**Remote-controlled chameleon toy**

**Who and why**
- Children from 5 years want a toy animal that does something with its surroundings. This one hunts and eats.

**What it does**
- Drives over hard floors and turns on the spot.
- Shoots out its tongue, picks a flat picture piece off the floor, draws it into its mouth and keeps it there.
- Moves its jaw and eyes. Wags its tail, also while it stands still.
- Lights up in the back and the eyes, and makes sounds.

**Targets**
- 200,000 toys a year
- Factory cost: at most 9 dollars, without cells and handset
- Size with the tongue in: at most 280 long, 120 wide and 140 mm high
- Mass with cells: at most 475 g
- Speed: at least 0.15 m/s
- Tongue: at least 140 mm past the lips, out and back within 1.5 s
- Pick-up: pieces of up to 3 g
- Play time: 40 minutes on one set of cells
- Stands on a slope of 8 degrees, tongue out

**Use and abuse**
- Indoors, dry, 5 to 40 °C
- Children lean on its back, lift it by the tail, and hold the tongue or tail while it moves. Nothing may break.

**Must fit**
- Four alkaline AAA cells, each up to 10.5 x 44.5 mm, 6 V together
- Our 2.4 GHz handset, which is a separate project

**Safety**
- EN 71-1, including the 90 N pull on parts that a child can grip
- Cells reachable only with a tool
- One switch that cuts all power

**Open**
- Mechanisms, materials, processes and suppliers

---

**What the brief comes down to**

The hard case is the tongue. It must reach far out of a short head, come down to floor level, and not tip the toy over. I plan for 376 g plus 46 g of cells, so 422 g or 4.1 N. The 9 dollar aim means few motors, few sensors and many repeated pieces.

**1. Two driven wheels and a castor**
- Walking legs need linkages at four corners. One driven axle with steering also takes two motors, and can't turn on the spot.
- So each 31 mm wheel has its own motor, and hides behind a front leg. An 18 mm castor under the rump trails by 6 mm.
- Climbing 8 degrees takes 4.1 N x sin 8° = 0.6 N. The motors offer 2 x 37 mN m / 15.5 mm = 4.8 N, more than the toy's weight, so the tyres' grip is the limit.

**2. A scissor tongue**
- A rigid tongue reaching 140 mm past the lips would, drawn in, run back through the wheel motors. Telescoping tubes short enough for the head would need several stages, each driven both ways.
- A scissor of six cells multiplies a 33 mm slider stroke to 6 x 33 = 198 mm at the tip. Each cell shrinks from 37.4 to 4.4 mm.
- The magnet then stands about 165 mm past the lips.
- The tongue dips 7 degrees. Drawn straight, its tip is 10 mm over the floor. Play and weight should let it down another 8 mm, to the top of a 2 mm disc.
- Ten of the 14 links come from two moulds. Shouldered screws set the end play between two links at 0.08 mm.

**3. Catching and letting go**
- A 5 x 2 mm magnet in the tip lifts a disc with a steel insert. The magnet is 1.7 + 1.0 = 2.7 mm from the steel, and I estimate a pull of 0.12 N. A 3 g piece weighs 0.03 N.
- A gripper would need another drive at the end of the tongue. Instead, two fixed ramps behind the lip push the disc 3.3 mm down, where its weight should win, and it drops into the jaw. The pull left at 6 mm must still be worked out.

**4. One motor for tongue, eyes and jaw**
- The tongue's output shaft carries a 24-tooth rack pinion and both eye domes. The stroke turns the eyes 33 / 6 rad = 315 degrees.
- The jaw falls open by its weight, and a lug on the returning slider shuts it. That saves two motors.
- The tail must wag while the toy stands still, so it has its own motor. A 5.5 mm crank, 20 mm from the tail's pivot, swings it 16 degrees each way.

**5. One gear train, used four times**
- Each size 130 motor drives four stages of 10 to 30 teeth, 81 to 1. Cost decides this: one set of acetal gears is made for all four drives.
- Output: 0.8 x 12,500 / 81 = 123 rpm, which is 0.20 m/s at the wheel. Torque: 0.7 mN m x (3 x 0.9)^4 = 37 mN m.
- Three stages would drive at 0.6 m/s, too fast for a child to aim.
- The slider gets 37 / 6 = 6.2 N. Shutting the jaw takes about 2 N of it, by estimate.
- The middle gear is a clicking clutch. It slips at 11 mN m, or 11 x 2.7² = 80 mN m at the output. A blocked tongue tip then pushes with 80 / 6 / 6 = 2.2 N.
- Steel shafts in greased plastic bores should be enough at these speeds, at most 0.26 m/s on a gear pin at rated load; wear is to be tested.

**6. Balance without ballast**
- Ballast would eat into the mass limit. The cells and the tail drive sit behind the axle. The head's walls are 1.3 mm, the back's 2 and the tail's 2.6.
- I estimate the centre of mass 8.8 mm behind the axle and 47.5 mm high with the tongue out. It tips at atan(8.8 / 47.5) = 10 degrees.
- With the cells over the axle, the centre would move forward by 46 x 39 / 422 = 4.3 mm, and the toy would tip at 5 degrees.

**7. Shells that survive a child**
- White ABS for body, head, legs and tail: tough, cheap and easy to glue.
- The back cover is translucent PC. The eyes are PP, which diffuses light and bears a lasting press fit on a knurl better than PC.
- At the ends of the tail's swing its crank can't give way to a push, so the sides of a notch in the body stop the tail there.

**8. Power, control and leads**
- The cells lie side by side under the main board. A slide switch cuts the whole supply, and a resettable fuse follows it.
- The board carries receiver, controller, two double motor bridges, and switches for lights and speaker.
- The only position sensor is a home switch for the tongue. The outward stroke is timed from it, and the motor creeps to both stops.
- The five leads to head and back lie in loops over the wheel gearbox, so the top can be held 90 mm above the belly while they are plugged in. The speaker's leads run through the tail's root, on its axis.

**Making it**
- Body, head and tail shells, legs, jaw and liner, gear cases and lids, links, anchor, wheels, castor holder, door, switch slider, disc: moulded ABS, mostly with 0.7 degrees of draft. Back cover: moulded PC. Eyes: moulded PP. Only the upper body and the castor holder need slides.
- Gears, slider, crank, castor wheel: moulded acetal. Tyres: moulded TPE.
- Shafts: cut stainless wire, knurled under each hub.
- Contacts: stamped brass. Cell springs: coiled spring steel. Disc insert: blanked galvanised steel.
- Boards: FR4, surface mounted.
- Bought: motors, speaker, switches, magnet, gear pins, a washer, the door's threaded insert, 54 screws, cells.

**Putting it together**
1. Fit contacts, power switch, castor and main board to the belly.
2. Put both wheel motors in their shared case, then the gears and the lid of each side. Lower the case into the belly and press on the wheels.
3. Add the tail gearbox, then the tail, closed round its speaker.
4. Screw the back cover to the upper body from inside; add its light board and the legs.
5. Screw the scissor together and close the tongue gearbox round it; add the eyes' lights and the left eye.
6. Lay the left head half in a nest. Add gearbox, jaw with its liner, right eye and upper body, then close the right half.
7. Plug in the five leads, lower the top, and drive four screws from below.
8. Insert the cells and close the door. Only the door needs opening in use; its screw stays captive.

**Check against the brief**
- Volume: served by moulds and repeated parts, but not shown. It takes 1.6 million compound gears a year; cavities and cycle times must be planned.
- Cost: not costed; parts and assembly must be priced against the 9 dollars. Served by the shared gear train, two motors saved, and a single position sensor.
- Size: met, 251 x 104 x 124 mm of 280 x 120 x 140.
- Mass: 422 g as drawn. To be checked again with the stronger tongue and jaw and their balance, which may take all of the 53 g left.
- Speed: met with fresh cells, 0.20 m/s at 6 V and rated load against 0.15. It falls as the cells run down; to be tested near their end.
- Reach: met, about 165 mm against 140.
- Strike: to be tested. Running time is 2 x 33 / 78 mm/s = 0.85 s, plus the creep to the stops.
- Pick-up of 3 g: to be tested; the pull is an estimate.
- Turning on the spot, moving jaw and eyes, wagging at standstill, lights and sounds: met, by separate wheel and tail motors, the slider, light boards and speaker.
- Dropping the piece in the mouth and keeping it there: to be tested.
- Play time: to be tested. Two wheel motors at rated load use 0.54 A x 0.67 h = 0.36 Ah, and the board 0.07 Ah. Everything running at once, 1.5 A, would not last 40 minutes, so the controller must limit what runs together.
- Slope: to be tested; about 10 degrees by estimate. A 3 g piece on the tip moves the centre of mass 3 x 281 / 425 = 2 mm forward, which leaves only about 8 degrees. The balance still to be added must widen this.
- Held tongue or tail: to be tested. The clutches protect the gears, but a child's pull can break the tongue, as below. Leaning and lifting: to be tested.
- AAA cells, tool-only door, one power switch: met, by 10.7 mm beds with 3.4 mm for the spring behind a 44.5 mm cell, an M2 door screw, and a switch in the plus lead.
- Handset link, and use at 5 to 40 °C: to be tested.
- 90 N pull: **missed by the tongue and the jaw**. I estimate that its 3.6 mm wide links break at about 10 N. A broken tip would also free a piece with a magnet in it, so before sale the tongue, with its slider, stop and anchor, must be made to hold 90 N at the tip and keep its magnet. The weight that this adds must be balanced behind the axle, both within the 475 - 422 = 53 g left. None of this is in the model yet: it still has the weak tongue, with its slider, stop and anchor, and no added balance. The jaw misses too: 90 N down on its lip puts 90 x 78 / 13 = 540 N on its heels and 4 mm ABS hinge bar. These must be strengthened, or the jaw must give way unharmed. Other parts: to be tested.
- Rest of EN 71-1: not shown. The scissor's closing finger gaps and the loudness must be checked first.

Other weak spots: pick-up depends on the 8 mm of sag, so pivot holes must be held closely. The upper lip clears the tongue's screw heads by only about 0.5 mm before any sag; the tolerances there must be added up.

design.py (build123d, millimetres) builds the pieces and their assembly, and ends with product, the parts list, where each made piece names the folder of its shop programs. Its other words: bodies: what moves as one, the first standing still; joins: how the copies of a body hold; joints: a tree, each at 0 in the pose drawn; stops: copies that meet at the end of a range; loops: pins that close a linkage; couples: gears, screws, belts and cables; followers: pushed along until they touch; rolls: how it runs on the floor; cables: drawn only; order: each copy with the way it comes from, and how far; show: about six seconds of the product at work; along: threaded on before the wire is fixed; yearly: how many are made in a year; spec: the ratings, loads, sizes and flows of such a product; drives: what moves each axis; tools: tool points with their payload. Part 1 of 3:

FILE: design.py
"""Remote-control chameleon: two driven wheels, a scissor tongue, a hinged jaw, rolling eyes and a wagging tail."""
import math
from functools import cache
from itertools import accumulate, pairwise

from build123d import *

# x runs from snout to tail with 0 at the drive axle; the animal's left is -y.

# Shells: the overhanging head is light; a child leans on the back and lifts the toy by the tail
WALL, BACK_WALL, HEAD_WALL, LEG_WALLS, TAIL_WALL = 1.5, 2, 1.3, (1.5, 2), 2.6
RIB, COVE = 1.2, 0.6  # the second is the radius of inside corners
DRAFT, SHUT_OFF = 0.7, 3  # the second, of openings where the mould's halves shut on each other
GAP = 0.15  # round a piece that sits in another

# Body
SEAM_Z = 38
BODY_PLAN = [(-31.5, 0), (-28.5, 15), (-14.5, 31), (5, 43), (33, 48), (60, 45.5), (82, 34), (95, 17), (98.5, 0)]
BACK_PEAK, BACK_H, BACK_FULL = (44, 0), 57, 2.18
BELLY_PEAK, BELLY_H, BELLY_FULL = (32, 0), 23.5, 3
THROAT_PLAN, THROAT_PEAK, THROAT_H, THROAT_FULL = [(-29.5, 0), (-28, 12), (-20, 24), (-4, 27), (7, 18), (8, 0)], (-12, 0), 26, 3.5
SPIKES = [(8.5, 80, -6, 12.5), (30, 90, -0.5, 12.5), (55, 90, 1.5, 13), (72.5, 79.5, 5, 16)]  # x and z of the foot, lean of the tip, height
SPIKE_L, SPIKE_W, SPIKE_WALL = 9.5, 8, 1.8  # half axes at the foot; the wall

# Head: one row across it at each x. After x: how far the row sweeps forward for each mm of y, the top's z,
# the ridge's half width, (y, z) of valley, brow, temple and cheek, and the z at which the row closes below.
HEAD_ROWS = [
    (-109, 0, 54.5, 0.4, (0.9, 54), (1.3, 53.5), (1.5, 52.5), (1.2, 51.5), 50.5),
    (-109, 0, 61.5, 4, (7, 59.5), (9.5, 56.5), (10.5, 52), (9, 46), 42),
    (-105.5, 0, 71, 7, (12.5, 66), (18, 60), (20, 52), (18.5, 40), 32),
    (-98, 0, 80, 9.5, (17, 74), (26.5, 68.5), (29, 53), (27.5, 35), 20),
    (-87, 0, 85.5, 13, (23, 84), (32.5, 83), (35, 56), (34.5, 29), 10),
    (-72, 0, 90.5, 12, (22, 89.3), (36, 88), (38, 58), (39, 24), 8),
    (-57, 0.03, 95.5, 6, (13, 91), (37.5, 88.5), (40.5, 57), (41.5, 21), 8),
    (-42, 0.08, 111.5, 5.5, (11, 93), (40, 87), (42.5, 56), (43.5, 20), 8),
    (-27, 0.14, 120, 7.5, (11, 91), (42, 82), (45, 54), (44.5, 20), 8),
    (-12, 0.24, 117, 8, (10, 88), (41.5, 74), (45, 52), (44, 20), 8),
    (-7.6, 0.28, 110, 7, (9, 86), (40, 70), (44, 51), (43, 20), 9),
    (-6, 0.28, 103, 1.5, (4, 82), (34, 66), (38, 50), (37, 23), 14),
]
# The open lower edge of the head: upper lip, then round the cheek
LIP = [(-115, 43), (-101, 42), (-80, 34.5), (-64, 30.5)]  # it clears the folding tongue's screw heads
CHEEK = [(-64, 30.5), (-58, 25.5), (-48, 23), (-36, 25.5), (-24.5, 34.5), (-17, 48)]
NAPE_EDGE = [(0, 49.3), (39, 48.5), (42, 39)]  # y and z: the nape ends square here, before the cheek's edge cuts it thin
LIP_BEAD, LIP_BEAD_SLOPE = (-107.15, 42.7), 22  # a bead inside the lip gives the mould's shut-off its lean at the snout
HORNS = [(-84.5, 77, -2.5, 15.5, 7.5, 12), (-69, 85, -5, 17.5, 10.5, 13)]  # x and z of the foot, lean, height, half length, half width

# Eyes
EYE_R, EYE_Y = 25, 25  # radius of the dome, y of its centre
EYE_TURN, EYE_LIFT = 14, 3  # the sockets face forward and up by these angles
SOCKET_R, SOCKET_AT, SOCKET_BLEND = 20.8, 14.6, 3  # opening, its distance from the dome's centre, and the fillet round its rim

# Jaw
JAW_TOP = 41
JAW_PLAN = [(-109.5, 0), (-106.5, 13), (-94, 27), (-72, 32.7), (-48, 32.8), (-22, 32.8), (-6, 20), (-3, 0)]
JAW_PEAK, JAW_H, JAW_FULL = (-62, 0), 31.7, 2.8
JAW_RIM = [(-130, 15), (-72, 34.5), (-55, 37), (40, 37)]

# Legs: the thigh's outline and highest point, then each toe as (x, z, half length, half width, angle)
LEG_Y, THIGH_H, TOE_H, TOE_BLEND = 40, 12, 8, 4
FRONT_LEG = ([(-12, 6), (-10, 20), (-6, 37), (2, 50), (12, 51.5), (18.5, 42), (17, 24), (17, 6), (3, 5)], (5, 27), [(-11, 12, 11.5, 7.5, 20), (14, 10.5, 8.5, 6.8, -25)])
REAR_LEG = ([(52, 11), (49, 25), (48.5, 43), (52, 58), (62, 58), (72, 46), (79, 32), (80, 19), (65, 13)], (61, 33), [(53, 17, 9.5, 7, 50), (79, 26, 9.5, 6, 0)])

# Tail: x and z along the curl, half depth and half width there
CURL = [(78, 56, 9.3, 8), (84, 56, 9.3, 9), (91, 56, 9.5, 10.5), (100, 57, 13, 12.5), (113, 60, 12.5, 13), (125, 71, 11.5, 13), (131, 85, 11, 13),
        (131, 100, 10.5, 13), (125.5, 112, 8.5, 13.2), (114, 117, 7.3, 13.2), (104, 113, 6.5, 12), (101, 106, 5.5, 8)]
BALL_AT, BALL_R, BALL_H, BALL_BLEND = (112.3, 101.5), 22.3, 17, 4


# Bought units, to their data sheets
DC_MOTOR_D = 20.1  # can diameter
DC_MOTOR_FLATS = [15.1]  # thickness over the can's flats; none if it is round
DC_MOTOR_BODY = 25  # length of the can and its end cap
DC_MOTOR_CAP = 5  # length of the end cap
DC_MOTOR_TABS = 3  # length of the terminals behind it
DC_MOTOR_SHAFT = 2  # shaft diameter, round
DC_MOTOR_SHAFT_L = 9  # shaft's end from the front
DC_MOTOR_BOSS = 6.1  # boss round the shaft, diameter
DC_MOTOR_BOSS_H = 1.6  # boss height
DC_MOTOR_SCREWS = []  # threads in the front from the middle, along x; none if it is clamped
DC_MOTOR_THREAD = 0  # their thread
DC_MOTOR_VENTS = []  # cooling windows in the can, height; none if closed
SPEAKER_D = 28  # outside diameter
SPEAKER_H = 5  # depth over all
SPEAKER_RIM = 2  # width of the gasket on the rim
SPEAKER_RIM_H = 0.6  # gasket thickness
SPEAKER_TRAY = 2.6  # basket depth, rim to floor
SPEAKER_FLOOR = 22  # diameter of the basket's floor
SPEAKER_CUP = 13.5  # magnet cup diameter
SPEAKER_VENT = 2.2  # vents in the floor
HOME_L, HOME_H, HOME_T = 10, 5, 3.6  # the detector switch's case
HOME_BELOW, HOME_PITCH, HOME_HOLE = 1.5, 6, 1.6  # its mounting holes: above the foot, apart, across
HOME_HX, HOME_HY = -4, 2.5  # its lever's hinge, from between the holes
HOME_REACH, HOME_LIFT, HOME_SWING, HOME_WIDE, HOME_TIP_R = 9, 40, 37, 1.6, 0.6  # the lever: length, slope at rest, swing, width, end
HOME_TX, HOME_TERM_W, HOME_TERM_L, HOME_TERM_T = (-4, -1.5), 1, 3, 0.3  # terminals

# Screws: thread-forming, in cored bosses, but for the door's
SCREW_D, SCREW_L, PILOT, SCREW_HOLE = 2, 6, 1.6, 2.3
BOSS_D, WELL_D, WELL_FLOOR = 4.2, 4.4, 1.6  # a boss that takes a screw, and the well that hides its head
PILOT_DEPTH, SPIGOT = 6, 1.2  # a boss enters the other shell by the spigot's length
SMALL_SCREW_L, SWITCH_SCREW_D, BOARD_SCREW_D, PILOT_SHARE = 4, 1.7, 1.4, 0.8

# One gear train serves all four motors: 10 to 30 teeth four times, 81 to 1
MODULE, PINION_Z, WHEEL_Z, SHIFT, BACKLASH = 0.5, 10, 30, 0.3, 0.1
PRESSURE = math.radians(20)
STAGE = WHEEL_Z / PINION_Z
CENTRES = MODULE * (PINION_Z + WHEEL_Z) / 2
WHEEL_FACE, PINION_FACE, OUTPUT_FACE, MOTOR_PINION_FACE = 2.2, 3, 3.5, 4
# Heights in a gearbox count from the motor's front face
OUTPUT_W, LEVELS, MOTOR_PINION_W = -3.1, [1, 3.8, 6.6], 5
LID_W, PLATE, END_PLAY = 9.6, 1.5, 0.2
GEAR_ROOM, GEAR_BOSS_D, HUB_D = 8.5, 3.5, 3.7
PIN_D, PIN_L, SHAFT_D = 1.5, 12, 2
RUN, GEAR_RUN, GLUE, PUSH = 0.15, 0.12, 0.15, 0.02  # play of a shaft, a gear, a glued peg, and a pin that the lid traps
PRESS, LIGHT_PRESS, STRETCH = 0.04, 0.012, 0.6  # grip of acetal, of ABS and PP, and of a tyre; a shaft's knurl adds 0.12
MOTOR_TAB_R, MOTOR_PLAY = 0.33 * DC_MOTOR_D, 0.45
MOTOR_RPM, MOTOR_NM, MESH_YIELD = 12500, 0.0007, 0.9
# The middle gear of each train is a clutch: two arms on its pinion click over notches in its wheel
CLUTCH_NM, NOTCHES, NOTCH_RADII, CLUTCH_DEEP, CLUTCH_HUB_H = 0.011, 16, (5.25, 5.75), 1.35, 2.4
ARM_RADII, ARM_H, BUMP_AT, BUMP_R, ARM_HUB_R, ARM_SPOKE = (3.8, 4.9), 1.25, 4.8, 0.8, 2.6, 2
GATE_LUG = 3.2  # the spoke runs on past the hub, and is gated there, clear of the wheel

# Wheels and their gearbox
WHEEL_D, WHEEL_W, WHEEL_Y, RIM_D, RIM_DRAFT, TREAD_RIBS = 31, 8, 35, 26.6, 1.5, 48
SPOKES, WHEEL_HUB_D = 5, 5
AXLE_L, AXLE_W, WHEEL_HUB_W = 30, -7.3, 13.1  # the axle's and the hub's inner ends count from the motor's front
TOWER_LEAN, TOWER_HALF = 8, 14.5  # the gearbox leans back; a motor's front lies this far from the middle
WHEEL_PATH = [90, 90, 90, 180]  # way from each shaft to the next, output first
WHEEL_LID_SCREWS = [(-10.6, 17), (10.6, 17)]
EAR_X, EAR_Y, EAR_Z, EAR_T = -19.8, 6, 40, 2  # the ears that the gearbox hangs by
PROP_Y, PROP_D = 24.8, 3.6  # two posts in the back bear on the gearbox's lids
HOUSING_R, HOUSING_Y = 11.9, 27.7  # the bulge across the belly
ARCH_X, ARCH_Z = 17.5, 33  # wheel arches

# Castor under the rump; its stem is greased
CASTOR_X, CASTOR_D, CASTOR_W, CASTOR_TRAIL, CASTOR_PIN_L = 85.3, 18, 5, 6, 12
CASTOR_WELL_D, CASTOR_ROOF, CASTOR_GAP, CASTOR_STEM_D, CASTOR_TOP, WASHER = 25, 23.5, 0.4, 4.2, 35.5, (2.7, 6, 0.5)

# Tongue: u runs back along it from its fixed pivot, n is square to its plane
# It is aimed high: play and weight let the tip down by 8 mm, to the top of a disc on the floor
TONGUE_AT, TONGUE_DIP = (-44, 0, 43.7), 7
CELLS, HALF_LINK, OPEN_ANGLE, STROKE = 6, 20.8, 26, 33
LINK_W, LINK_END_D, LINK_H, HEAD_SINK = 3.6, 4.2, 4, 0.3
PITCH = 2 * HALF_LINK * math.cos(math.radians(OPEN_ANGLE))
SPREAD = HALF_LINK * math.sin(math.radians(OPEN_ANGLE))
PIVOT_D, PIVOT_THREAD, PIVOT_THREAD_L, PIVOT_PILOT, PIVOT_HEAD_D, PIVOT_HEAD_H = 2, 1.4, 3, 1.1, 3.7, 0.7
# A pivot screw is tightened with its shoulder on the floor of a socket, so the shoulder's length sets the end play
SHANK, LONG_SHANK, LINK_GAP = 5, 9.5, 0.08
PIVOT_PLAY = 0.04  # the eyes' core pins are ground to size, as the folded scissor magnifies their play
HEAD_N = LINK_H + LINK_GAP  # where the screws' heads bear
CAP_AT, CAP_R = (-0.5, 3), 5
CUP_AHEAD, CUP_D, CUP_DROP, CUP_RISE = 5.9, 8.4, 1.7, 1.8
CUP_SOLE_D, CUP_FLOOR, MAGNET_D, MAGNET_H = 5, 1.7, 5, 2  # the cup's coned foot rides up a disc's bevel; its magnet
DISC_D, DISC_H, DISC_BEVEL = 23, 2, (2.5, 1.2)
INSERT_D, INSERT_T = 10, 0.5  # the steel in the disc
# Its drive
EYE_UN = (-21.5, 16.7)
HEAD_GEAR_Y, HEAD_FLOOR_W = -5.5, -15.5
HEAD_PATH = [112, 38, -27.5, 0]
HEAD_LID_SCREWS, GEARBOX_SCREW = [(-38, 14.5), (17, 17)], (8, 0.5)
RACK_PINION_Z, RACK_TEETH, RACK_Y = 24, 25, (2.5, 6.5)  # the stroke turns the eyes 315 degrees: they look ahead at both ends of it
SLIDER_T, SLIDER_FRONT, SLIDER_BACK = 1.6, 10, 25.5
SLIDER_HEAD_N = HEAD_N + LONG_SHANK - SHANK
SLIDER_N = SLIDER_HEAD_N - LINK_GAP / 2 - SLIDER_T
RAIL_H, RAIL_STOP = 2.5, 2
TRAY_N, TRAY_T, TRAY_FRONT, TRAY_Y, ANCHOR_TAB, ANCHOR_POST_D = -7.8, 1.6, -30, (-3, 11.5), (-4, 10.5), 5.4
ANCHOR_STEP = 0.6  # the post's top is only as wide as a link's eye, so the next eye folds past it
# Two ramps wipe the disc off just behind the lip, while play still holds the tip out: nose and heel; under and over the nose, and their top
WEDGE_U, WEDGE_Y, WEDGE_N, WEDGE_DROP = (-53, -47), (-0.2, 9.8), (-5.6, -5.1, -4.3), 3.3
WIPE, DISC_FALL = (27.75, 28.75), 8.5  # the slider's travel as the ramps take the disc off; from the magnet to the floor of the shut jaw
HOME_U = STROKE - PITCH + SLIDER_BACK  # the slider's back edge with the tongue in
HOME_PRESSED = 4.6  # the lever's end then: it stands free at 8.9, closes at 7.7 +- 0.5 and may go to 3.5
LUG_N, LUG_BACK, LUG_Y = 0.5, 3.55, (2.8, 6.4)  # the slider's lug, which shuts the jaw in the last millimetre

# Inside the head: screws from the right, the eyes' shaft and their lights
HEAD_SCREWS, HEAD_SCREW_D, HEAD_SCREW_L, HEAD_BOSS_D, CREST_PEG = [(-96, 53), (-32, 76)], 2.2, 35, 4.6, (-24, 105)
COLLAR_H = 1.6  # the gearbox's collars, which the head's posts enter
EYE_WALL, EYE_EDGE, EYE_HUB, EYE_SHAFT_L, EYE_PLAY = 1, 8.1, 7, 84, 0.45
EYE_LIGHT_AT, EYE_LIGHT_Y = (-32, 19), 21.5

# The flat that the pupil is printed on: its angle off the shaft, its angle below straight ahead, its depth
PUPIL_OFF, PUPIL_LOOK, PUPIL_DEPTH = 40, 25, 1.2

# Jaw hinge and liner
HINGE_X, HINGE_Z, HINGE_D, HINGE_Y, HINGE_CORED, JAW_SWING = -26.5, 40, 4, 35, 43, 10
JAW_BACK, CHEEK_Y, LEVER_T, LEVER_TOP = -29.5, (22, 29.8), 2.6, 48.5
HEEL_X, HEEL_Y, HEEL_Z = -24.7, (24.2, 27.4), (25, 29.5)  # the open jaw's heels rest on the throat
JAW_SCREW, JAW_SEAT_Z, LINER_T, LINER_BACK = (-63, 25), 22.5, 1, -35
LINER_WALL_Z = 31  # the top of the liner's back wall

# Neck: the head closes over a collar on the body
NECK_X, NECK_Y, NECK_Z, THROAT_Z = -24, 28.5, 54.5, 22
TAB_X, TAB_Z = (-21.5, -18.8), (48.5, 56)
CROWN_X, CROWN_Y, CROWN_Z = (-23.5, -20.3), 3.2, (82.7, 87.5)  # a lug on the collar's crown keeps the head from nodding

# Back cover: its wavy edge seen from above
COVER_EDGE = [(-3.5, 0), (-4, 14), (-4.5, 25), (-2, 30), (3, 29.5), (7, 23.5), (10.5, 16), (15, 14), (20, 19), (25, 25.5), (31, 27), (36, 22), (39, 14), (44, 12),
              (49, 17.5), (55, 22), (61, 21), (65, 14.5), (70, 12.5), (77, 13), (82.5, 8), (84, 0)]
LOBE_TIP, LOBE_OUT = (-2, -29.7, 67), (-0.5, -0.7, 0.5)  # its first lobe ends on the steep flank, where the recess's feather edges are cut square
LEDGE_W, LEDGE_T = 2, 1.4  # it lies on a ledge all round
STRAP_X, STRAP_Y, STRAP_Z, COVER_SCREW_Y = (40.5, 46.5), 10.3, 85, 6  # and is screwed down to a strap across its waist
BACK_LIGHT_AT, BACK_LIGHT_Z = (19, 0), 79

# Belly: screws, battery bay, door and switch underneath
BODY_SCREWS = [(23, -33.5), (23, 33.5), (73, -27), (73, 27)]
CELL_D, CELL_L, CELL_PITCH, CELL_Z = 10.3, 44.3, 11, 21.3  # AAA
BAY_X, BAY_Y, BAY_ROOF, SADDLE_X, CELL_ROOM = (14.2, 64.3), 22.3, 26.8, (23, 55), 10.7
DOOR_X, DOOR_Y, DOOR_Z, DOOR_T = (12.3, 66.8), 25.2, 14, 1.5
DOOR_SCREW, DOOR_EAR_R, DOOR_GRIP_Y = (72, -16.4), 4.4, 14
DOOR_SCREW_L, DOOR_PITCH, NUT_D, NUT_L, NUT_SUNK = 8, 0.4, 3, 4, 3.5  # M2 in a brass insert, as the door is opened often
DOOR_NECK_D, DOOR_NECK_L = 1.4, 5  # the screw is run once through the door's tapped hole, and stays captive: it leaves the sunk insert before its neck ends
DOOR_TAB_Y, DOOR_TAB_W, DOOR_TAB_L, DOOR_TAB_T = 11, 6, 1.7, 1.4
CONTACT_T, CONTACT_Z, CONTACT_SLOT, CONTACT_EDGE, TAG_W, TAG_L, TAG_HOLE = 0.4, (15.8, 26.6), 0.9, 4.85, 2.6, 4, 1.1
DIMPLE_D, DIMPLE_H, BARB_Y, BARB_H, CONTACT_NOTCH = 2.4, 1.4, (2, 3.5), 0.25, (3.4, 2)
SPRING_D, SPRING_WIRE, SPRING_COILS, SPRING_FREE = 6.5, 0.5, 2, 7  # 5 N on a cell, 3.8 on the shortest
SWITCH_AT, SWITCH_Z, SWITCH_TRAVEL, SWITCH_HOLES = (39.5, 32.6), 23, 3, 15
SWITCH_RECESS = [(SWITCH_AT[0] + x, y) for x, y in ((-11.5, 28.2), (11.5, 28.2), (5.5, 37), (-5.5, 37))]
SWITCH_SEAT, SWITCH_LEVER, KNOB, KNOB_Z, KNOB_FLANGE = SWITCH_Z + 5, (3, 5), (6.2, 5.8), 20.5, 7.6

# Seats of the legs, and the grooves in their soles
LEG_RECESSES = [(5, 15.2, 15.5), (63, 16, 30)]  # middle, half length and height over the seam
LEG_PEGS, PEG_D, PEG_L = [[(6, 42), (12.5, 42)], [(55, 45), (62, 45)]], 3.6, 3.5
TOE_ROOM = (2.8, 6.2)  # the belly's flats run so far past the seats, tapering out over this depth
LEG_NOTCHES, NOTCH_R = [(-2.4, 5), (68.4, 14)], 2.75

# Tail: pivot, halves and speaker
TAIL_X, TAIL_PIN_D, TAIL_PAD_Z, TAIL_PIN_L, TAIL_NOTCH = 84, 5, (45.7, 66.6), 4.5, (88.6, 14.2, 70.5)  # the notch's sides stop the tail before its fork loads the crank
NOTCH_SHOULDER, EAVE_Z, EAVE_R = 56.9, 67.8, 21  # where its arch begins; an arc blunts the wall that it cuts at a slant
APRON_Z = 43.5  # the belly rises so far under the tail
TAIL_SCREWS = [(101.5, 109), (100, 52.5)]  # from the right
SPEAKER_AT, SPEAKER_Y, GRILLE_PITCH, GRILLE_D = (116, 98.5), 4, 3.8, 1.5
# Its drive
CRANK_X, CRANK_R, CRANK_T, CRANK_PIN_D, FORK_Y, FORK_Z = 64, 5.5, 3.5, 3, (1.8, 4.2, 8.3), (61, 64)
TAIL_GEAR_Z, TAIL_FLOOR_W = 50.6, -4.5
TAIL_PATH = [105, 150, 207, 270]
TAIL_LID_SCREWS, TAIL_MOUNTS, TAIL_SHAFT_L = [(-6, -9.5), (-20.6, 22)], [(71, 13), (54, -30), (83, -8)], 22

# Boards
BOARD_X, BOARD_Y, BOARD_Z, BOARD_T = (23.5, 61.5), (-26, 27), 31, 1.2
BOARD_SCREWS, BOARD_RESTS, BOARD_HOLE, BOARD_R = [(27, -22.5), (58, 8.5)], [(29, 19.8), (45, 19.8), (58, -21.5)], 1.6, 1.5
LIGHT_X, LIGHT_Y, LIGHT_T, LIGHT_R, LIGHT_HOLE, LIGHT_PEG, LIGHT_PEG_D = (-6.5, 15.5), 7, 1, 1, 2.2, -4.2, 1.6
# Keyed plugs on the main board: x, y, poles, series. Only leads of one kind share a plug. The outer row takes those of the head and the back, which are plugged last
PLUGS = {"home": (26.9, 23.5, 2, "PicoBlade"), "tongue motor": (32.5, 23.5, 2, "ZH"), "left eye": (39.6, 23.5, 4, "ZH"), "right eye": (48.2, 23.5, 4, "ZH"), "back": (56.7, 23.5, 4, "ZH"),
         "right motor": (28, 16, 2, "ZH"), "left motor": (34, 16, 2, "ZH"), "tail motor": (40, 16, 2, "ZH"), "speaker": (46.6, 16, 2, "PH"), "supply": (55, 16.5, 2, "XH")}
SERIES = {"PicoBlade": (1.25, 4.2), "ZH": (1.5, 4.5), "PH": (2, 6), "XH": (2.5, 7)}  # pitch and height of Molex's and JST's headers
LIGHT_PLUG_X, LIGHT_PITCH = 12, 1  # JST SH at the lights

WIRE_D, LIGHT_WIRE_D, SUPPLY_WIRE_D, LEAD_OUT = 0.9, 0.7, 1.3, 4  # AWG 28, 30 and 24; the straight run from a terminal
LOOP, LOOP_Z, LOOP_PITCH = [(27.5, 12), (27.5, -19.5), (12, -19.5), (11, 13)], 64.5, 2  # the corners of the leads' service loops, the lowest loop, and their spacing

# Frames that the drives are laid out in
TONGUE = Pos(*TONGUE_AT) * Rot(0, -TONGUE_DIP, 0)
HEAD_BOX = TONGUE * Pos(0, HEAD_GEAR_Y, 0) * Rot(90, 0, 0)
TOWER = Pos(0, 0, WHEEL_D / 2) * Rot(90, 0, -TOWER_LEAN)
TAIL_BOX = Pos(CRANK_X, 0, TAIL_GEAR_Z) * Rot(180, 0, 0)
EYE_AT = (TONGUE * Pos(EYE_UN[0], 0, EYE_UN[1])).position


# ---------------------------------------------------------------- plain drafted shapes

SUB, AND = Mode.SUBTRACT, Mode.INTERSECT
UP = (Align.CENTER, Align.CENTER, Align.MIN)
DOWN = (Align.CENTER, Align.CENTER, Align.MAX)
SLOPE = math.tan(math.radians(DRAFT))


def polar(r, angle, about=(0, 0)):
    return (about[0] + r * math.cos(math.radians(angle)), about[1] + r * math.sin(math.radians(angle)))


def rod(at, d, z0, z1):
    return Solid.make_cylinder(d / 2, abs(z1 - z0), Plane((*at, min(z0, z1))))


def dowel(d, length, lead=0.2):
    """A pin along z with a lead-in at each end."""
    with BuildPart() as pin:
        Cylinder(d / 2, length, align=UP)
        chamfer(pin.edges().filter_by(GeomType.CIRCLE), lead)
    return pin.part


def post(at, d, root, tip, draft=DRAFT):
    """A drafted boss or hole, d across at its tip."""
    return Solid.make_cone(d / 2 + math.tan(math.radians(draft)) * abs(tip - root), d / 2, abs(tip - root), Plane((*at, root), z_dir=(0, 0, tip - root)))


def pilot(at, mouth, way, d=PILOT, depth=PILOT_DEPTH):
    """The cored hole that a screw forms its thread in, d across at half its depth."""
    return post(at, d - SLOPE * depth, mouth - way * 0.5, mouth + way * depth)


def lead_in(at, d, mouth, way, deep=0.4):
    """The chamfer at the mouth of a hole d across."""
    return Solid.make_cone(d / 2 + deep + 0.1, d / 2 - 0.1, deep + 0.2, Plane((*at, mouth - way * 0.1), z_dir=(0, 0, way)))


def collar(at, d, root, way):
    """A ring that centres a post d across."""
    top = root + way * COLLAR_H
    return post(at, d + 2 * RIB, root - way * 0.5, top) - [post(at, d + GAP, top + way, root), lead_in(at, d + GAP, top, -way)]


def spigot(at, z, way):
    """The chamfered end of a boss, which stands out from the seam at z."""
    return Pos(*at, z + way * SPIGOT / 2 - way * 0.25 - (SPIGOT + 0.5) / 2) * dowel(BOSS_D - 0.05, SPIGOT + 0.5, 0.3)


def prism(outline, z0, z1, draft=DRAFT):
    """The outline at z0, narrowing toward z1."""
    face = outline if outline.normal_at().Z > 0 else Face(outline.outer_wire().mirror(Plane.XY))
    way = (0, 0, abs(z1 - z0))
    solid = Solid.extrude_taper(face, way, draft) if draft else Solid.extrude(face, way)
    return Pos(0, 0, z0) * (solid if z1 > z0 else solid.mirror(Plane.XY))


def outline(*points):
    area = sum(a[0] * b[1] - a[1] * b[0] for a, b in pairwise([*points, points[0]]))
    return Face(Wire.make_polygon(points if area > 0 else points[::-1]))


def oblong(x, y, r=0):
    if r:
        return hull(*((a, b, r) for a in (x[0] + r, x[1] - r) for b in (y[0] + r, y[1] - r)))
    return outline((x[0], y[0]), (x[1], y[0]), (x[1], y[1]), (x[0], y[1]))


def hull(*circles):
    """A band drawn tight round circles (x, y, r) that all touch it."""
    cx, cy = (sum(c[k] for c in circles) / len(circles) for k in (0, 1))
    ring = sorted(circles, key=lambda c: math.atan2(c[1] - cy, c[0] - cx))
    pairs = list(pairwise([*ring, ring[0]]))
    outs = [math.degrees(math.atan2(b[1] - a[1], b[0] - a[0]) - math.acos((a[2] - b[2]) / math.dist(a[:2], b[:2]))) for a, b in pairs]
    edges = []
    for (a, b), out, following in zip(pairs, outs, [*outs[1:], outs[0]]):
        edges.append(Edge.make_line(polar(a[2], out, a), polar(b[2], out, b)))
        edges.append(Edge.make_three_point_arc(*(polar(b[2], out + (following - out) % 360 * t, b) for t in (0, 0.5, 1))))
    return Face(Wire(edges))


def slab(x=(-400, 400), y=(-400, 400), z=(-400, 400)):
    (x0, x1), (y0, y1), (z0, z1) = sorted(x), sorted(y), sorted(z)
    return Solid.make_box(x1 - x0, y1 - y0, z1 - z0, Plane((x0, y0, z0)))


def grown(span, by):
    return (span[0] - by, span[1] + by)


def both(y):
    return (-y, y)


def opposite(shape):
    return shape.mirror(Plane.XZ)


def inside_corners(part, *rooms):
    """The sharp inside edges of a part; with rooms, those that lie wholly in one of them."""
    sides, boxes, corners = {}, [room.bounding_box() for room in rooms or [slab()]], []
    for face in part.faces():
        for edge in face.edges():
            sides.setdefault(edge, []).append(face)
    for edge, faces in sides.items():
        points = [edge @ (k / 8) for k in range(9)] if len(faces) == 2 and edge.length > 0.2 else []
        if points and any(all(low < v < high for p in points for low, v, high in zip(box.min, p, box.max)) for box in boxes):
            a, b = (face.normal_at(points[4]) for face in faces)
            if a.get_angle(b) > 45 and part.is_inside(points[4] + (a - b).normalized() * 0.03):
                corners.append(edge)
    return corners


def rounded_end(pocket, z):
    """A pocket with a radius round its floor at z."""
    return pocket.fillet(COVE, pocket.edges().filter_by_position(Axis.Z, z - 0.01, z + 0.01))


def rooted(walls, z):
    """Walls and bosses on a floor at z, with a radius at their roots."""
    floor = slab(z=(z - 2, z)).fuse(*walls).solid()
    return floor.fillet(COVE, inside_corners(floor, slab(z=grown((z, z), 0.1))))


# ---------------------------------------------------------------- sculpted surfaces

OVER = 1.2  # a half body runs this far past its parting, and is trimmed there
LEFT_SIDE = Plane((0, 0, 0), x_dir=(1, 0, 0), z_dir=(0, -1, 0))  # sketches in (x, z) that rise to the left


def faired(points, count, closed=False):
    """count points on the smooth curve that a polygon of control points guides."""
    out = []
    ring = [*points, *points[:2]] if closed else [2 * points[0] - points[1], *points[1:-1], 2 * points[-1] - points[-2]]
    spans = len(ring) - 2
    for k in range(count):
        s = k * spans / (count if closed else count - 1)
        i = min(int(s), spans - 1)
        t = s - i
        out.append(ring[i] * ((1 - t) ** 2 / 2) + ring[i + 1] * (0.5 + t - t * t) + ring[i + 2] * (t * t / 2))
    return out


def lofted(grid, wall, closed=False):
    """The solid through rows of points, with its surface moved in by wall. Open rows are shut by a straight line."""
    rows, n = len(grid), len(grid[0])
    beside = (lambda j, d: (j + d) % n) if closed else (lambda j, d: min(max(j + d, 0), n - 1))
    normals = [[(grid[min(i + 1, rows - 1)][j] - grid[max(i - 1, 0)][j]).cross(row[beside(j, 1)] - row[beside(j, -1)]).normalized() for j in range(n)]
               for i, row in enumerate(grid)]
    middle = grid[rows // 2]
    centre = sum(middle, Vector()) / n
    inward = wall * math.copysign(1, sum(v.dot(centre - p) for v, p in zip(normals[rows // 2], middle)))
    moved = [[p + v * inward for p, v in zip(row, ways)] for row, ways in zip(grid, normals)]
    for i in (0, -1):  # the end rows stay flat
        a, b, c = grid[i][0], grid[i][n // 3], grid[i][2 * n // 3]
        square = (b - a).cross(c - a).normalized()
        level = sum(p.dot(square) for p in moved[i]) / n
        moved[i] = [p + square * (level - p.dot(square)) for p in moved[i]]
    curves = [Edge.make_spline(row, periodic=closed, parameters=list(range(n + closed))) for row in moved]
    return Solid.make_loft([Wire([c] if closed else [c, Edge.make_line(row[-1], row[0])]) for c, row in zip(curves, moved)])


def both_sides(half):
    return [*half, *((x, -y) for x, y in half[-2:0:-1])]


def dome(plan, peak, height, full, wall, at, rings=12):
    """A swelling over a closed outline on the plane at, highest over peak. full: 2 is an ellipse in section, more is squarer."""
    edge, top = faired([Vector(*p) for p in plan], 2 * len(plan) + 4, closed=True), Vector(*peak)
    reach = sum((p - top).length for p in edge) / len(edge)
    fine = [(math.cos(t) ** (2 / full), math.sin(t) ** (2 / full)) for t in (k * math.acos(0.07 ** (full / 2)) / 600 for k in range(601))]
    run = [0, *accumulate(math.hypot((b[0] - a[0]) * reach, (b[1] - a[1]) * height) for a, b in pairwise(fine))]
    steps = [next(p for p, s in zip(fine, run) if s >= run[-1] * k / (rings - 1) - 1e-9) for k in range(rings)]
    lean = math.tan(math.radians(2)) * height / reach
    return lofted([[at.from_local_coords(top + (p - top) * (f * (1 - lean * g)) + Vector(0, 0, (height + OVER) * g - OVER)) for p in edge] for f, g in steps], wall, True)


def oval(x, y, a, b, angle=0):
    """Control points of an ellipse."""
    return [tuple(Vector(x, y) + Vector(1.08 * a * math.cos(t), 1.08 * b * math.sin(t)).rotate(Axis.Z, angle))[:2] for t in (k * math.pi / 4 + 0.2 for k in range(8))]


def blended(forms, within, r):
    """The forms as one solid, with a fillet where their curved faces meet."""
    solid = (forms[0].fuse(*forms[1:]) & within).solid()
    curved = [face.edges() for face in solid.faces() if face.geom_type != GeomType.PLANE]
    return solid.fillet(r, [edge for edge in solid.edges() if sum(edge in edges for edges in curved) == 2])


def level(z, up=1):
    return Plane((0, 0, z), x_dir=(1, 0, 0), z_dir=(0, 0, up))


def across(edges, y0=-80, y1=80):
    """An outline drawn in (x, z), run across the animal."""
    return Solid.extrude(LEFT_SIDE.offset(-y1) * Face(Wire(edges)), (0, y0 - y1, 0))


def lines(*points):
    return [Edge.make_line(a, b) for a, b in pairwise(points)]


@cache
def back_form(wall):
    return dome(both_sides(BODY_PLAN), BACK_PEAK, BACK_H, BACK_FULL, wall, level(SEAM_Z))


@cache
def belly_form(wall):
    return dome(both_sides(BODY_PLAN), BELLY_PEAK, BELLY_H, BELLY_FULL, wall, level(SEAM_Z, -1), 14)


@cache
def throat_form(wall):
    return dome(both_sides(THROAT_PLAN), THROAT_PEAK, THROAT_H, THROAT_FULL, wall, level(SEAM_Z, -1), 14)


def spike_form(x, z, lean, height, wall):
    return dome(oval(x, 0, SPIKE_L, SPIKE_W), (x + lean, 0), height, 1.7, wall, level(z), 9)


def horn_form(x, z, lean, height, length, width, wall):
    """The left half of a horn."""
    plan = [(x - length, z - 4), (x - length + lean * 0.3, z + height * 0.55), (x + lean - 2.5, z + height + 0.5), (x + lean + 3.5, z + height),
            (x + length * 0.8 + lean * 0.3, z + height * 0.6), (x + length * 1.2, z - 2), (x, z - 9)]
    return dome(plan, (x, z + 2), width, 2, wall, LEFT_SIDE, 9)


@cache
def head_form(wall):
    """The left half of the head, closed below."""
    net = []
    for x, sweep, top, ridge, valley, brow, temple, cheek, bottom in HEAD_ROWS:
        valley, brow, temple = Vector(*valley), Vector(*brow), Vector(*temple)
        guide = [Vector(-OVER, top), Vector(ridge, top - 0.1 * ridge - 0.05), valley, brow + (valley - brow) * 0.35, brow, brow + (temple - brow) * 0.3, temple,
                 Vector(*cheek), Vector(0.8 * cheek[0], bottom + 0.03 * cheek[0]), Vector(-OVER, bottom)]
        net.append([Vector(x - sweep * p.X, -p.X, p.Y) for p in faired(guide, 25)])
    form = lofted(list(zip(*(faired(column, 26) for column in zip(*net)))), wall)
    return form & before_nape(wall)


def before_nape(wall):
    return Plane((HEAD_ROWS[-1][0], 0, 0), z_dir=(1, -HEAD_ROWS[-1][1], 0)) * slab(z=(-400, -0.4 - 1.15 * wall))


def under_nape():
    corners = [(-y, z) for y, z in [*NAPE_EDGE, (0, NAPE_EDGE[-1][1])]]
    return Solid.extrude(Plane.YZ.offset(NECK_X) * outline(*corners), (30, 0, 0))


def lip_bead():
    out = Vector(-1, 0, 0).rotate(Axis.Y, -LIP_BEAD_SLOPE).rotate(Axis.Z, SHUT_OFF + 0.5)
    return Plane((LIP_BEAD[0], 0, LIP_BEAD[1]), z_dir=out) * slab(both(30), both(30), (0, 10))


def head_edge():
    """What the lip and the cheek's edge cut off, seen from the left."""
    edges = [Edge.make_spline(LIP), Edge.make_spline(CHEEK), *lines(CHEEK[-1], (10, CHEEK[-1][1]), (10, -10), (LIP[0][0], -10), LIP[0])]
    return LEFT_SIDE * Face(Wire(edges))


def head_opening():
    """It rises a little outward, for draft."""
    return Solid.extrude(Pos(0, 5, -0.6) * head_edge(), (0, -70, 1.3))


def socket_plane():
    """On the left eye's opening, facing out."""
    out = Vector(0, -1, 0).rotate(Axis.X, -EYE_LIFT).rotate(Axis.Z, -EYE_TURN)
    return Plane(Vector(EYE_AT.X, -EYE_Y, EYE_AT.Z) + out * SOCKET_AT, z_dir=out)


def socket_form(wall):
    """The raised rim round the left eye."""
    with BuildPart() as rim:
        with BuildSketch(Plane.XZ) as half:
            Polygon((0, -10 - wall), (SOCKET_R + 7.5 - wall, -10 - wall), (SOCKET_R + 2.6 - wall, 0.9 - wall), (0, 0.9 - wall), align=None)
            if not wall:
                fillet(half.vertices().group_by(Axis.Y)[-1].sort_by(Axis.X)[-1], 1.8)
        revolve(axis=Axis.Z)
    return socket_plane() * rim.part


@cache
def jaw_form(wall):
    return dome(both_sides(JAW_PLAN), JAW_PEAK, JAW_H, JAW_FULL, wall, level(JAW_TOP, -1), 14)


def under(line):
    """All that lies below a line drawn in (x, z)."""
    return across(lines(*line, (line[-1][0], -60), (line[0][0], -60), line[0]))


def leg_forms(leg, wall):
    thigh, peak, toes = leg
    at = LEFT_SIDE.offset(LEG_Y)
    return [dome(thigh, peak, THIGH_H, 2.2, wall, at), *(dome(oval(*toe), toe[:2], TOE_H, 2, wall, at.offset(0.1), 9) for toe in toes)]


def tail_forms(wall):
    """The left halves of the curl and of the ball that it ends in."""
    path = faired([Vector(x, z) for x, z, _, _ in CURL], 31)
    sizes = faired([Vector(depth, width) for _, _, depth, width in CURL], len(path))
    grid = []
    for k, (p, size) in enumerate(zip(path, sizes)):
        side = (path[min(k + 1, len(path) - 1)] - path[max(k - 1, 0)]).normalized().rotate(Axis.Z, 90)
        turns = [math.pi * j / 10 for j in range(11)]
        grid.append([LEFT_SIDE.from_local_coords(p + side * (size.X * math.cos(t)) + Vector(0, 0, (size.Y + OVER) * math.sin(t) - OVER)) for t in turns])
    return [lofted(grid, wall), dome(oval(*BALL_AT, BALL_R, BALL_R), BALL_AT, BALL_H, 2, wall, LEFT_SIDE)]


# ---------------------------------------------------------------- head, eyes and jaw

def neck_form(wall, top):
    """The collar that the head closes over: its upper half, or the throat below the seam."""
    y, lean = NECK_Y - wall, 0.4
    if top:
        rim = [(-y, SEAM_Z - OVER - wall), (lean - y, NECK_Z), (0, NECK_Z + y - 2 * lean), (y - lean, NECK_Z), (y, SEAM_Z - OVER - wall)]
    else:
        rim = [(-y, SEAM_Z + OVER + wall), (lean - y, SEAM_Z - 3), (0, THROAT_Z + wall), (y - lean, SEAM_Z - 3), (y, SEAM_Z + OVER + wall)]
    crown = Edge.make_spline(rim[1:4], [(0.03, 1 if top else -1), (0.03, -1 if top else 1)]) if not top else Edge.make_three_point_arc(*rim[1:4])
    section = Face(Wire([crown, *lines(rim[3], rim[4], rim[0], rim[1])]))
    return Solid.extrude(Plane.YZ.offset(NECK_X - 12) * section, (32, 0, 0))


def eye_seat(play):
    """The room that the left eye turns in."""
    r = EYE_R + play
    edge = math.sqrt(r * r - (EYE_EDGE - 1) ** 2)
    with BuildPart() as seat:
        with BuildSketch(Plane.XZ):
            with BuildLine():
                RadiusArc((edge, EYE_EDGE - 1), (0, r), -r)
                Polyline((0, r), (0, -6), (edge + 0.3, -6), (edge, EYE_EDGE - 1))
            make_face()
        revolve(axis=Axis.Z)
    return LEFT_SIDE * Pos(EYE_AT.X, EYE_AT.Z, EYE_Y) * seat.part.solid()


def eye_opening():
    rim = socket_plane() * Face(Wire.make_circle(SOCKET_R))
    return Solid.extrude(Pos(0, 3, 0) * rim, (0, -12, 0))


def head_outside(wall):
    return [head_form(wall), *(horn_form(*horn, wall) for horn in HORNS)]


def neck_opening():
    return neck_form(-0.3, True) & slab(x=(TAB_X[1] + 0.1, 10))


GEARBOX_LEFT = LID_W + PLATE - HEAD_GEAR_Y  # how far the tongue gearbox reaches to each side
GEARBOX_RIGHT = HEAD_GEAR_Y - HEAD_FLOOR_W + PLATE
GEARBOX_POST = tuple((HEAD_BOX * Pos(*GEARBOX_SCREW)).position)[::2]


def head_wells(wider=0):
    return [LEFT_SIDE * post(at, WELL_D + wider, 60, GEARBOX_RIGHT + WELL_FLOOR - wider / 2) for at in HEAD_SCREWS]


def crown_channel():
    """Closes over the collar's lug. The head's weight draws its back wall against the lug, so the play lies in front."""
    (front, back), (low, top) = CROWN_X, CROWN_Z
    outside = prism(oblong((front - 2.1, back + 1.9), (low - 0.2, top + 2.2)), 30, -OVER)
    return outside - prism(oblong((front - 0.3, back + SLOPE * (CROWN_Y + OVER + 1)), (low - 5, top + COVE), COVE), -OVER - 1, 31)


def head_shell(screwed):
    """A half of the head, built on the left. The gearbox is located on the left half's posts and screwed to the third; the long screws clamp it between the halves."""
    with BuildPart() as room:
        add(head_outside(HEAD_WALL))
        add([eye_seat(EYE_PLAY), under_nape()])
        posts = [post(at, WELL_D + 2 * RIB, 60, GEARBOX_RIGHT) if screwed else post(at, HEAD_BOSS_D, 60, GEARBOX_LEFT) for at in HEAD_SCREWS]
        posts += [post((HINGE_X, HINGE_Z), HINGE_D + 2.6, 60, CHEEK_Y[1] + 0.4), post(CREST_PEG, HEAD_BOSS_D, 20, -OVER),
                  prism(oblong(grown(TAB_X, 0.3), grown(TAB_Z, 0.3)), 50, NECK_Y - 3), crown_channel()]
        if not screwed:
            posts.append(post(GEARBOX_POST, BOSS_D, 60, GEARBOX_LEFT))
        add([*(LEFT_SIDE * p for p in posts), lip_bead()], mode=SUB)
    with BuildPart() as half:
        add([blended([head_form(0), socket_form(0)], slab(y=(-100, OVER / 2)), SOCKET_BLEND), *head_outside(0)[1:]])
        add(slab(y=(-100, 0)), mode=AND)
        add(room.part, mode=SUB)
        add([head_opening(), neck_opening(), eye_opening()], mode=SUB)
        feet = [LEFT_SIDE * rod(at, 9, 1, 60) for at in [*HEAD_SCREWS, GEARBOX_POST, CREST_PEG, (HINGE_X, HINGE_Z)]]
        fillet(inside_corners(half.part, *feet), COVE)  # the posts' roots
        channel = inside_corners(half.part, slab(grown(CROWN_X, 3), (-30, -10), grown(CROWN_Z, 3)))
        fillet([edge for edge in channel if edge.bounding_box().max.Z > CROWN_Z[1] + 1], COVE)  # and the channel's
        add([LEFT_SIDE * post((HINGE_X, HINGE_Z), d, CHEEK_Y[0], end) for d, end in ((HINGE_D + 0.18, HINGE_Y + 1), (HINGE_D - 0.4, HINGE_CORED))], mode=SUB)
        add(LEFT_SIDE * lead_in((HINGE_X, HINGE_Z), HINGE_D + 0.2, CHEEK_Y[1] + 0.4, 1), mode=SUB)
        if screwed:
            add(head_wells(), mode=SUB)
            add([LEFT_SIDE * rod(at, SCREW_HOLE + 0.2, 0, 20) for at in HEAD_SCREWS], mode=SUB)
            add(LEFT_SIDE * rod(CREST_PEG, 2.5, -1, 3), mode=SUB)
        else:
            add([LEFT_SIDE * pilot(at, GEARBOX_LEFT, 1, PILOT_SHARE * HEAD_SCREW_D, PILOT_DEPTH + 0.8) for at in HEAD_SCREWS], mode=SUB)
            add([*(LEFT_SIDE * lead_in(at, PILOT_SHARE * HEAD_SCREW_D, GEARBOX_LEFT, 1) for at in HEAD_SCREWS), LEFT_SIDE * pilot(GEARBOX_POST, GEARBOX_LEFT, 1)], mode=SUB)
            add(LEFT_SIDE * Pos(*CREST_PEG, -2.5) * dowel(2.3, 3.5, 0.4))
    return half.part


def make_head_left():
    return head_shell(False)


def make_head_right():
    with BuildPart() as half:
        add(opposite(head_shell(True)))
    return half.part


def make_eye():
    """About the dome's centre, its shaft along z."""
    flat = Plane(Vector(0, 0, EYE_R - PUPIL_DEPTH).rotate(Axis.Y, PUPIL_OFF), z_dir=Vector(0, 0, 1).rotate(Axis.Y, PUPIL_OFF))
    with BuildPart() as room:
        Sphere(EYE_R - EYE_WALL, rotation=(0, 0, 180))
        split(bisect_by=flat.offset(-EYE_WALL), keep=Keep.BOTTOM)
        add(post((0, 0), BOSS_D, EYE_R, EYE_HUB), mode=SUB)
    with BuildPart() as eye:
        Sphere(EYE_R, rotation=(0, 0, 180))
        split(bisect_by=flat, keep=Keep.BOTTOM)
        add(room.part, mode=SUB)
        add(slab(z=(-EYE_R, EYE_EDGE)) - rod((0, 0), 10, EYE_HUB - 1, EYE_R), mode=SUB)
        add(rod((0, 0), SHAFT_D - LIGHT_PRESS, 0, EYE_SHAFT_L / 2 - EYE_Y), mode=SUB)
    return eye.part


JAW_SCREWS = [(JAW_SCREW[0], y) for y in both(JAW_SCREW[1])]
JAW_BOSS_D = WELL_D + 2 * RIB


def ahead_of(x):
    """All that lies ahead of the open back of the jaw or its liner, which is drafted both ways from the hinge's level."""
    return across(lines((x, HINGE_Z), (x - 10 * SLOPE, HINGE_Z + 10), (-200, HINGE_Z + 10), (-200, 0), (x - HINGE_Z * SLOPE, 0), (x, HINGE_Z)))


CHEEK_TOP = HINGE_Z + HINGE_D / 2 - 0.4


def cheek_span():
    """Between the two sides of the rib that carries the hinge bar, which lean for the mould's shut-off."""
    return prism(oblong(both(60), grown(CHEEK_Y, 1.1)), 15, CHEEK_TOP, SHUT_OFF)

def make_jaw():
    """The scoop with its hinge bar. Its weight opens it until its heels meet the throat; the returning slider shuts it by the lever."""
    with BuildPart() as room:
        add(jaw_form(HEAD_WALL))
        add([post(at, JAW_BOSS_D, 5, JAW_SEAT_Z + WELL_FLOOR) for at in JAW_SCREWS], mode=SUB)
    with BuildPart() as jaw:
        add(jaw_form(0))
        add(under(JAW_RIM), mode=AND)
        add(room.part, mode=SUB)
        cheek = prism(oblong((JAW_BACK - 3, JAW_BACK + 1), both(50)), 15, CHEEK_TOP) & cheek_span() & (jaw_form(HEAD_WALL / 2) + slab(z=(JAW_TOP - 5, 50)))
        arm = slab((JAW_BACK - 1.5, HINGE_X), grown(CHEEK_Y, -0.5), (HINGE_Z - HINGE_D / 2 + 0.4, CHEEK_TOP - 0.2))
        heel = prism(oblong((JAW_BACK - 1.5, HEEL_X + SLOPE * (HINGE_Z - HEEL_Z[1])), HEEL_Y), HINGE_Z, HEEL_Z[0])
        add([cheek, opposite(cheek)])
        add(ahead_of(JAW_BACK), mode=AND)
        add([arm, heel, opposite(arm), opposite(heel)])
        with BuildSketch(Plane.XZ):
            with Locations((HINGE_X, HINGE_Z)):
                Circle(HINGE_D / 2)
        extrude(amount=HINGE_Y, both=True)
        chamfer(jaw.edges().filter_by(GeomType.CIRCLE).filter_by(lambda e: abs(e.center().Y) > HINGE_Y - 0.1), 0.4)
        add(prism(oblong(grown((HINGE_X, HINGE_X), LEVER_T / 2), LUG_Y), HINGE_Z, LEVER_TOP))
        add([post(at, WELL_D, 5, JAW_SEAT_Z) for at in JAW_SCREWS], mode=SUB)
        add([rod(at, SCREW_HOLE, 5, 30) for at in JAW_SCREWS], mode=SUB)
    return jaw.part


LINER_OUT = HEAD_WALL + 0.25
LINER_RIM = [(x, z - 0.3) for x, z in JAW_RIM]


def make_jaw_liner():
    """The dark tray that the discs drop into. Its back wall keeps them there."""
    seat = JAW_SEAT_Z + WELL_FLOOR
    with BuildPart() as room:
        add(jaw_form(LINER_OUT + LINER_T))
        add(prism(oblong((LINER_BACK - 1.4 * LINER_T, 0), both(50)), 0, LINER_WALL_Z), mode=SUB)
        add([post(at, JAW_BOSS_D + 0.5 + 2 * RIB, 5, seat + RIB) for at in JAW_SCREWS], mode=SUB)
        add([post(at, BOSS_D, seat, seat + PILOT_DEPTH) for at in JAW_SCREWS], mode=SUB)
    with BuildPart() as liner:
        add(jaw_form(LINER_OUT))
        add(under(LINER_RIM) & ahead_of(LINER_BACK), mode=AND)
        add(room.part, mode=SUB)
        fillet(inside_corners(liner.part, slab(x=(LINER_BACK - 2, 0))), COVE)  # the back wall's foot
        fillet([edge for edge in inside_corners(liner.part) if edge.center().Z < seat], COVE)  # the bosses' roots
        add([post(at, JAW_BOSS_D + 0.5, 5, seat) for at in JAW_SCREWS], mode=SUB)
        add([pilot(at, seat, 1, depth=PILOT_DEPTH - 0.9) for at in JAW_SCREWS], mode=SUB)
    return liner.part


# ---------------------------------------------------------------- body

def cover_edge(inset):
    """All that lies within the back cover's wavy edge."""
    points = [Vector(*p) for p in both_sides(COVER_EDGE)]
    ways = [(b - a).normalized().rotate(Axis.Z, -90) for a, b in zip([points[-1], *points[:-1]], [*points[1:], points[0]])]
    rims = []
    for z in (58, 108):
        moved = [(p + way * (inset + SLOPE * (STRAP_Z - z)) + Vector(0, 0, z), way.rotate(Axis.Z, 90)) for p, way in zip(points, ways)]
        rims.append(Wire([Edge.make_spline([a, b], [s, t]) for (a, s), (b, t) in pairwise([*moved, moved[0]])]))
    return Solid.make_loft(rims, ruled=True)


COVER_SCREWS = [(sum(STRAP_X) / 2, y) for y in both(COVER_SCREW_Y)]
LEDGE_TOP = BACK_WALL + 0.1  # under the skin
BEARING_D, BEARING_TOP = TAIL_PIN_D + 3.6, TAIL_PAD_Z[1] + TAIL_PIN_L + 0.5  # the boss for the tail's upper pin, and the top of its bore
BEARING_CAP = BEARING_TOP + 2 * WALL  # it runs into the ledge


def strap_room(wider=0):
    return prism(oblong(grown(STRAP_X, 0.85 + wider), both(STRAP_Y + 0.7 + wider)), 100, STRAP_Z + WALL - wider, SHUT_OFF)


def lobe_relief():
    skin = Plane(LOBE_TIP, x_dir=Vector(0, 0, 1).cross(Vector(LOBE_OUT)), z_dir=LOBE_OUT)
    return skin * prism(hull((-0.3, 0.7, 1.7), (-0.3, 4, 2)), 1, -4, 0)


def leg_recess(x, half, high):
    """The flat that a left leg lies on."""
    arch = Edge.make_ellipse(half, high, Plane((x, SEAM_Z, 0)), 0, 180) if half > high else Edge.make_ellipse(high, half, Plane((x, SEAM_Z, 0), x_dir=(0, 1, 0), z_dir=(0, 0, 1)), -90, 90)
    return across([arch, *lines((x - half, SEAM_Z), (x - half - 1, 0), (x + half + 1, 0), (x + half, SEAM_Z))], -60, -LEG_Y)


def leg_backing(x, half, wall):
    """The wall behind that flat."""
    return prism(oblong(grown((x, x), half + wall + 1.2), (-70, wall + 0.5 - LEG_Y)), 75, SEAM_Z - 3)


def side_cuts():
    """What the left slide forms in the upper body: the legs' flats, their peg holes and the window for the head's tab."""
    holes = [LEFT_SIDE * rod(at, PEG_D + GLUE, LEG_Y - PEG_L - 0.3, 60) for pegs in LEG_PEGS for at in pegs]
    window = slab((TAB_X[0] - 0.3, TAB_X[1] + 0.05), (-60, 3 - NECK_Y), (TAB_Z[0] - 0.05, TAB_Z[1] + 0.3))
    return [*(leg_recess(*r) for r in LEG_RECESSES), *holes, window]


def notch_half(z):
    """Half the width of the tail's notch at this height."""
    return TAIL_NOTCH[1] + math.tan(math.radians(SHUT_OFF)) * (NOTCH_SHOULDER - z)


def tail_notch(front=TAIL_NOTCH[0]):
    (_, y, top), low = TAIL_NOTCH, SEAM_Z - 2
    arch = Edge.make_three_point_arc((-y, NOTCH_SHOULDER), (0, top), (y, NOTCH_SHOULDER))
    sides = lines((y, NOTCH_SHOULDER), (notch_half(low), low), (-notch_half(low), low), (-y, NOTCH_SHOULDER))
    return Solid.extrude(Plane.YZ.offset(front) * Face(Wire([arch, *sides])), (30, 0, 0))


def notch_eave():
    return tail_notch(TAIL_X) & Solid.make_cylinder(EAVE_R, 10, Plane((TAIL_X - 1, 0, EAVE_Z - EAVE_R), x_dir=(0, 0, -1), z_dir=(1, 0, 0)))


def upper_room(share=1):
    """The room inside the upper body, with this share of each wall left round it."""
    with BuildPart() as room:
        add([back_form(share * BACK_WALL), neck_form(share * WALL, True)])
        backs = [leg_backing(x, half, share * WALL) for x, half, _ in LEG_RECESSES]
        add([*backs, *map(opposite, backs)], mode=SUB)
    return room.part


def peg_pads():
    pads = [prism(oblong(grown((pegs[0][0], pegs[1][0]), 3.2), (-45, PEG_L + 0.25 - LEG_Y), 1), 80, pegs[0][1] - 3) for pegs in LEG_PEGS]
    return [*pads, *map(opposite, pads)]


def make_upper_body():
    motor = (TOWER * Pos(*WHEEL_MOTORS[1])).position
    with BuildPart() as room:
        add(upper_room())
        add(cover_edge(-LEDGE_W) - back_form(LEDGE_TOP + LEDGE_T), mode=SUB)
        add([cover_edge(LEDGE_W), notch_eave()])
        add([post((motor.X, y), PROP_D, 100, motor.Z + DC_MOTOR_D / 2 + MOTOR_PLAY + RIB + GAP) for y in both(PROP_Y)], mode=SUB)
        add([post(at, BOSS_D, 100, SEAM_Z - 3) for at in BODY_SCREWS], mode=SUB)
        add([prism(oblong(STRAP_X, both(STRAP_Y + 2)), 100, STRAP_Z), post((TAIL_X, 0), BEARING_D, BEARING_CAP, TAIL_PAD_Z[1] + END_PLAY), *peg_pads()], mode=SUB)
    with BuildPart() as shell:
        add([back_form(0), neck_form(0, True)])
        add(slab(x=(NECK_X, 200), z=(SEAM_Z, 200)), mode=AND)
        add(room.part, mode=SUB)
        add([cover_edge(0) - back_form(LEDGE_TOP), strap_room(), tail_notch(), lobe_relief(), opposite(lobe_relief())], mode=SUB)
        add([*side_cuts(), *map(opposite, side_cuts())], mode=SUB)
        add([*(spigot(at, SEAM_Z, -1) for at in BODY_SCREWS), prism(oblong(CROWN_X, both(CROWN_Y)), CROWN_Z[0] - 1.4, CROWN_Z[1])])
        add([pilot(at, SEAM_Z - SPIGOT, 1) for at in BODY_SCREWS], mode=SUB)
        add([rod(at, SCREW_HOLE, STRAP_Z, STRAP_Z + WALL) for at in COVER_SCREWS], mode=SUB)
        add([post((TAIL_X, 0), TAIL_PIN_D + 0.2, TAIL_PAD_Z[1], BEARING_TOP), lead_in((TAIL_X, 0), TAIL_PIN_D + 0.3, TAIL_PAD_Z[1] + END_PLAY, 1)], mode=SUB)
    return shell.part


def cover_form(wall):
    return [back_form(wall), *(spike_form(*spike, min(wall, SPIKE_WALL)) for spike in SPIKES)]


def make_back_cover():
    """Goes in from above. Two bosses stand on the upper body's strap, and a third carries the light board."""
    peg = (BACK_LIGHT_AT[0], LIGHT_PEG)
    with BuildPart() as room:
        add(cover_form(BACK_WALL))
        add([post(at, BOSS_D, 100, STRAP_Z + WALL) for at in COVER_SCREWS], mode=SUB)
        add([post(BACK_LIGHT_AT, BOSS_D, 100, BACK_LIGHT_Z + LIGHT_T), post(peg, 2.6, 100, BACK_LIGHT_Z + LIGHT_T)], mode=SUB)
    with BuildPart() as cover:
        add(cover_form(0))
        add(cover_edge(GAP), mode=AND)
        add(room.part, mode=SUB)
        fillet([edge for edge in inside_corners(cover.part) if edge.length > 12], COVE)  # roots of the spikes and the bosses
        add(rod(peg, LIGHT_PEG_D, BACK_LIGHT_Z - 0.5, BACK_LIGHT_Z + 2))
        add([*(pilot(at, STRAP_Z + WALL, 1) for at in COVER_SCREWS), pilot(BACK_LIGHT_AT, BACK_LIGHT_Z + LIGHT_T, 1)], mode=SUB)
    return cover.part


def housing_form(wall):
    """The bulge across the belly that the wheel gearbox stands in."""
    r, y = HOUSING_R - wall, HOUSING_Y - wall
    side = across(hull((0, WHEEL_D / 2, r), (-4, 34, r), (3, 34, r)).edges())
    return side & prism(oblong(both(30), both(y + 0.3)), SEAM_Z - 1 + wall, 0)


def door_outline(play):
    """The door with its screw ear and its grip."""
    back = DOOR_X[1]
    with BuildSketch() as door:
        add(oblong(grown(DOOR_X, play), both(DOOR_Y + play), 2))
        add(hull((back - 6, DOOR_SCREW[1], DOOR_EAR_R + play), (*DOOR_SCREW, DOOR_EAR_R + play)))
        add(oblong((back - 3, back + 5 + play), grown((DOOR_GRIP_Y, DOOR_GRIP_Y), 6 + play), 1))
    return door.sketch.face()


DOOR_SEAT = DOOR_Z + DOOR_T
NUT_Z = DOOR_SEAT + NUT_SUNK


def belly_hollows(wall):
    """Battery bay, castor well and switch recess, each grown by wall."""
    bay = prism(oblong(grown(BAY_X, wall + 0.12), both(BAY_Y + wall + 0.12)), DOOR_Z - 1, BAY_ROOF + wall, 0.5)
    recess = prism(Face(outline(*SWITCH_RECESS).outer_wire().offset_2d(wall + 0.5)), 12, SWITCH_Z + wall)
    well = post((CASTOR_X, 0), CASTOR_WELL_D + 2 * wall, 10, CASTOR_ROOF + wall)
    if not wall:  # the bay's ends stay square, as the contacts stand in them
        bay, well, recess = bay.fillet(COVE, bay.edges().filter_by(Axis.X).group_by(Axis.Z)[-1]), rounded_end(well, CASTOR_ROOF), rounded_end(recess, SWITCH_Z)
    return [bay, well, recess]


def belly_flats(wall):
    """Where the legs lie on the belly. The toes pass up through them as the upper body is lifted off."""
    (room, deep), flats = TOE_ROOM, []
    for x, half, _ in LEG_RECESSES:
        plan = outline(*((a, -LEG_Y) for a in grown((x, x), half + room)), *((a, -LEG_Y - 2 * deep) for a in grown((x, x), half - room)[::-1]))
        flats.append(prism(Face(plan.outer_wire().offset_2d(wall + SLOPE * SEAM_Z, Kind.INTERSECTION)), 0, SEAM_Z + 3))
    return [*flats, *map(opposite, flats)]
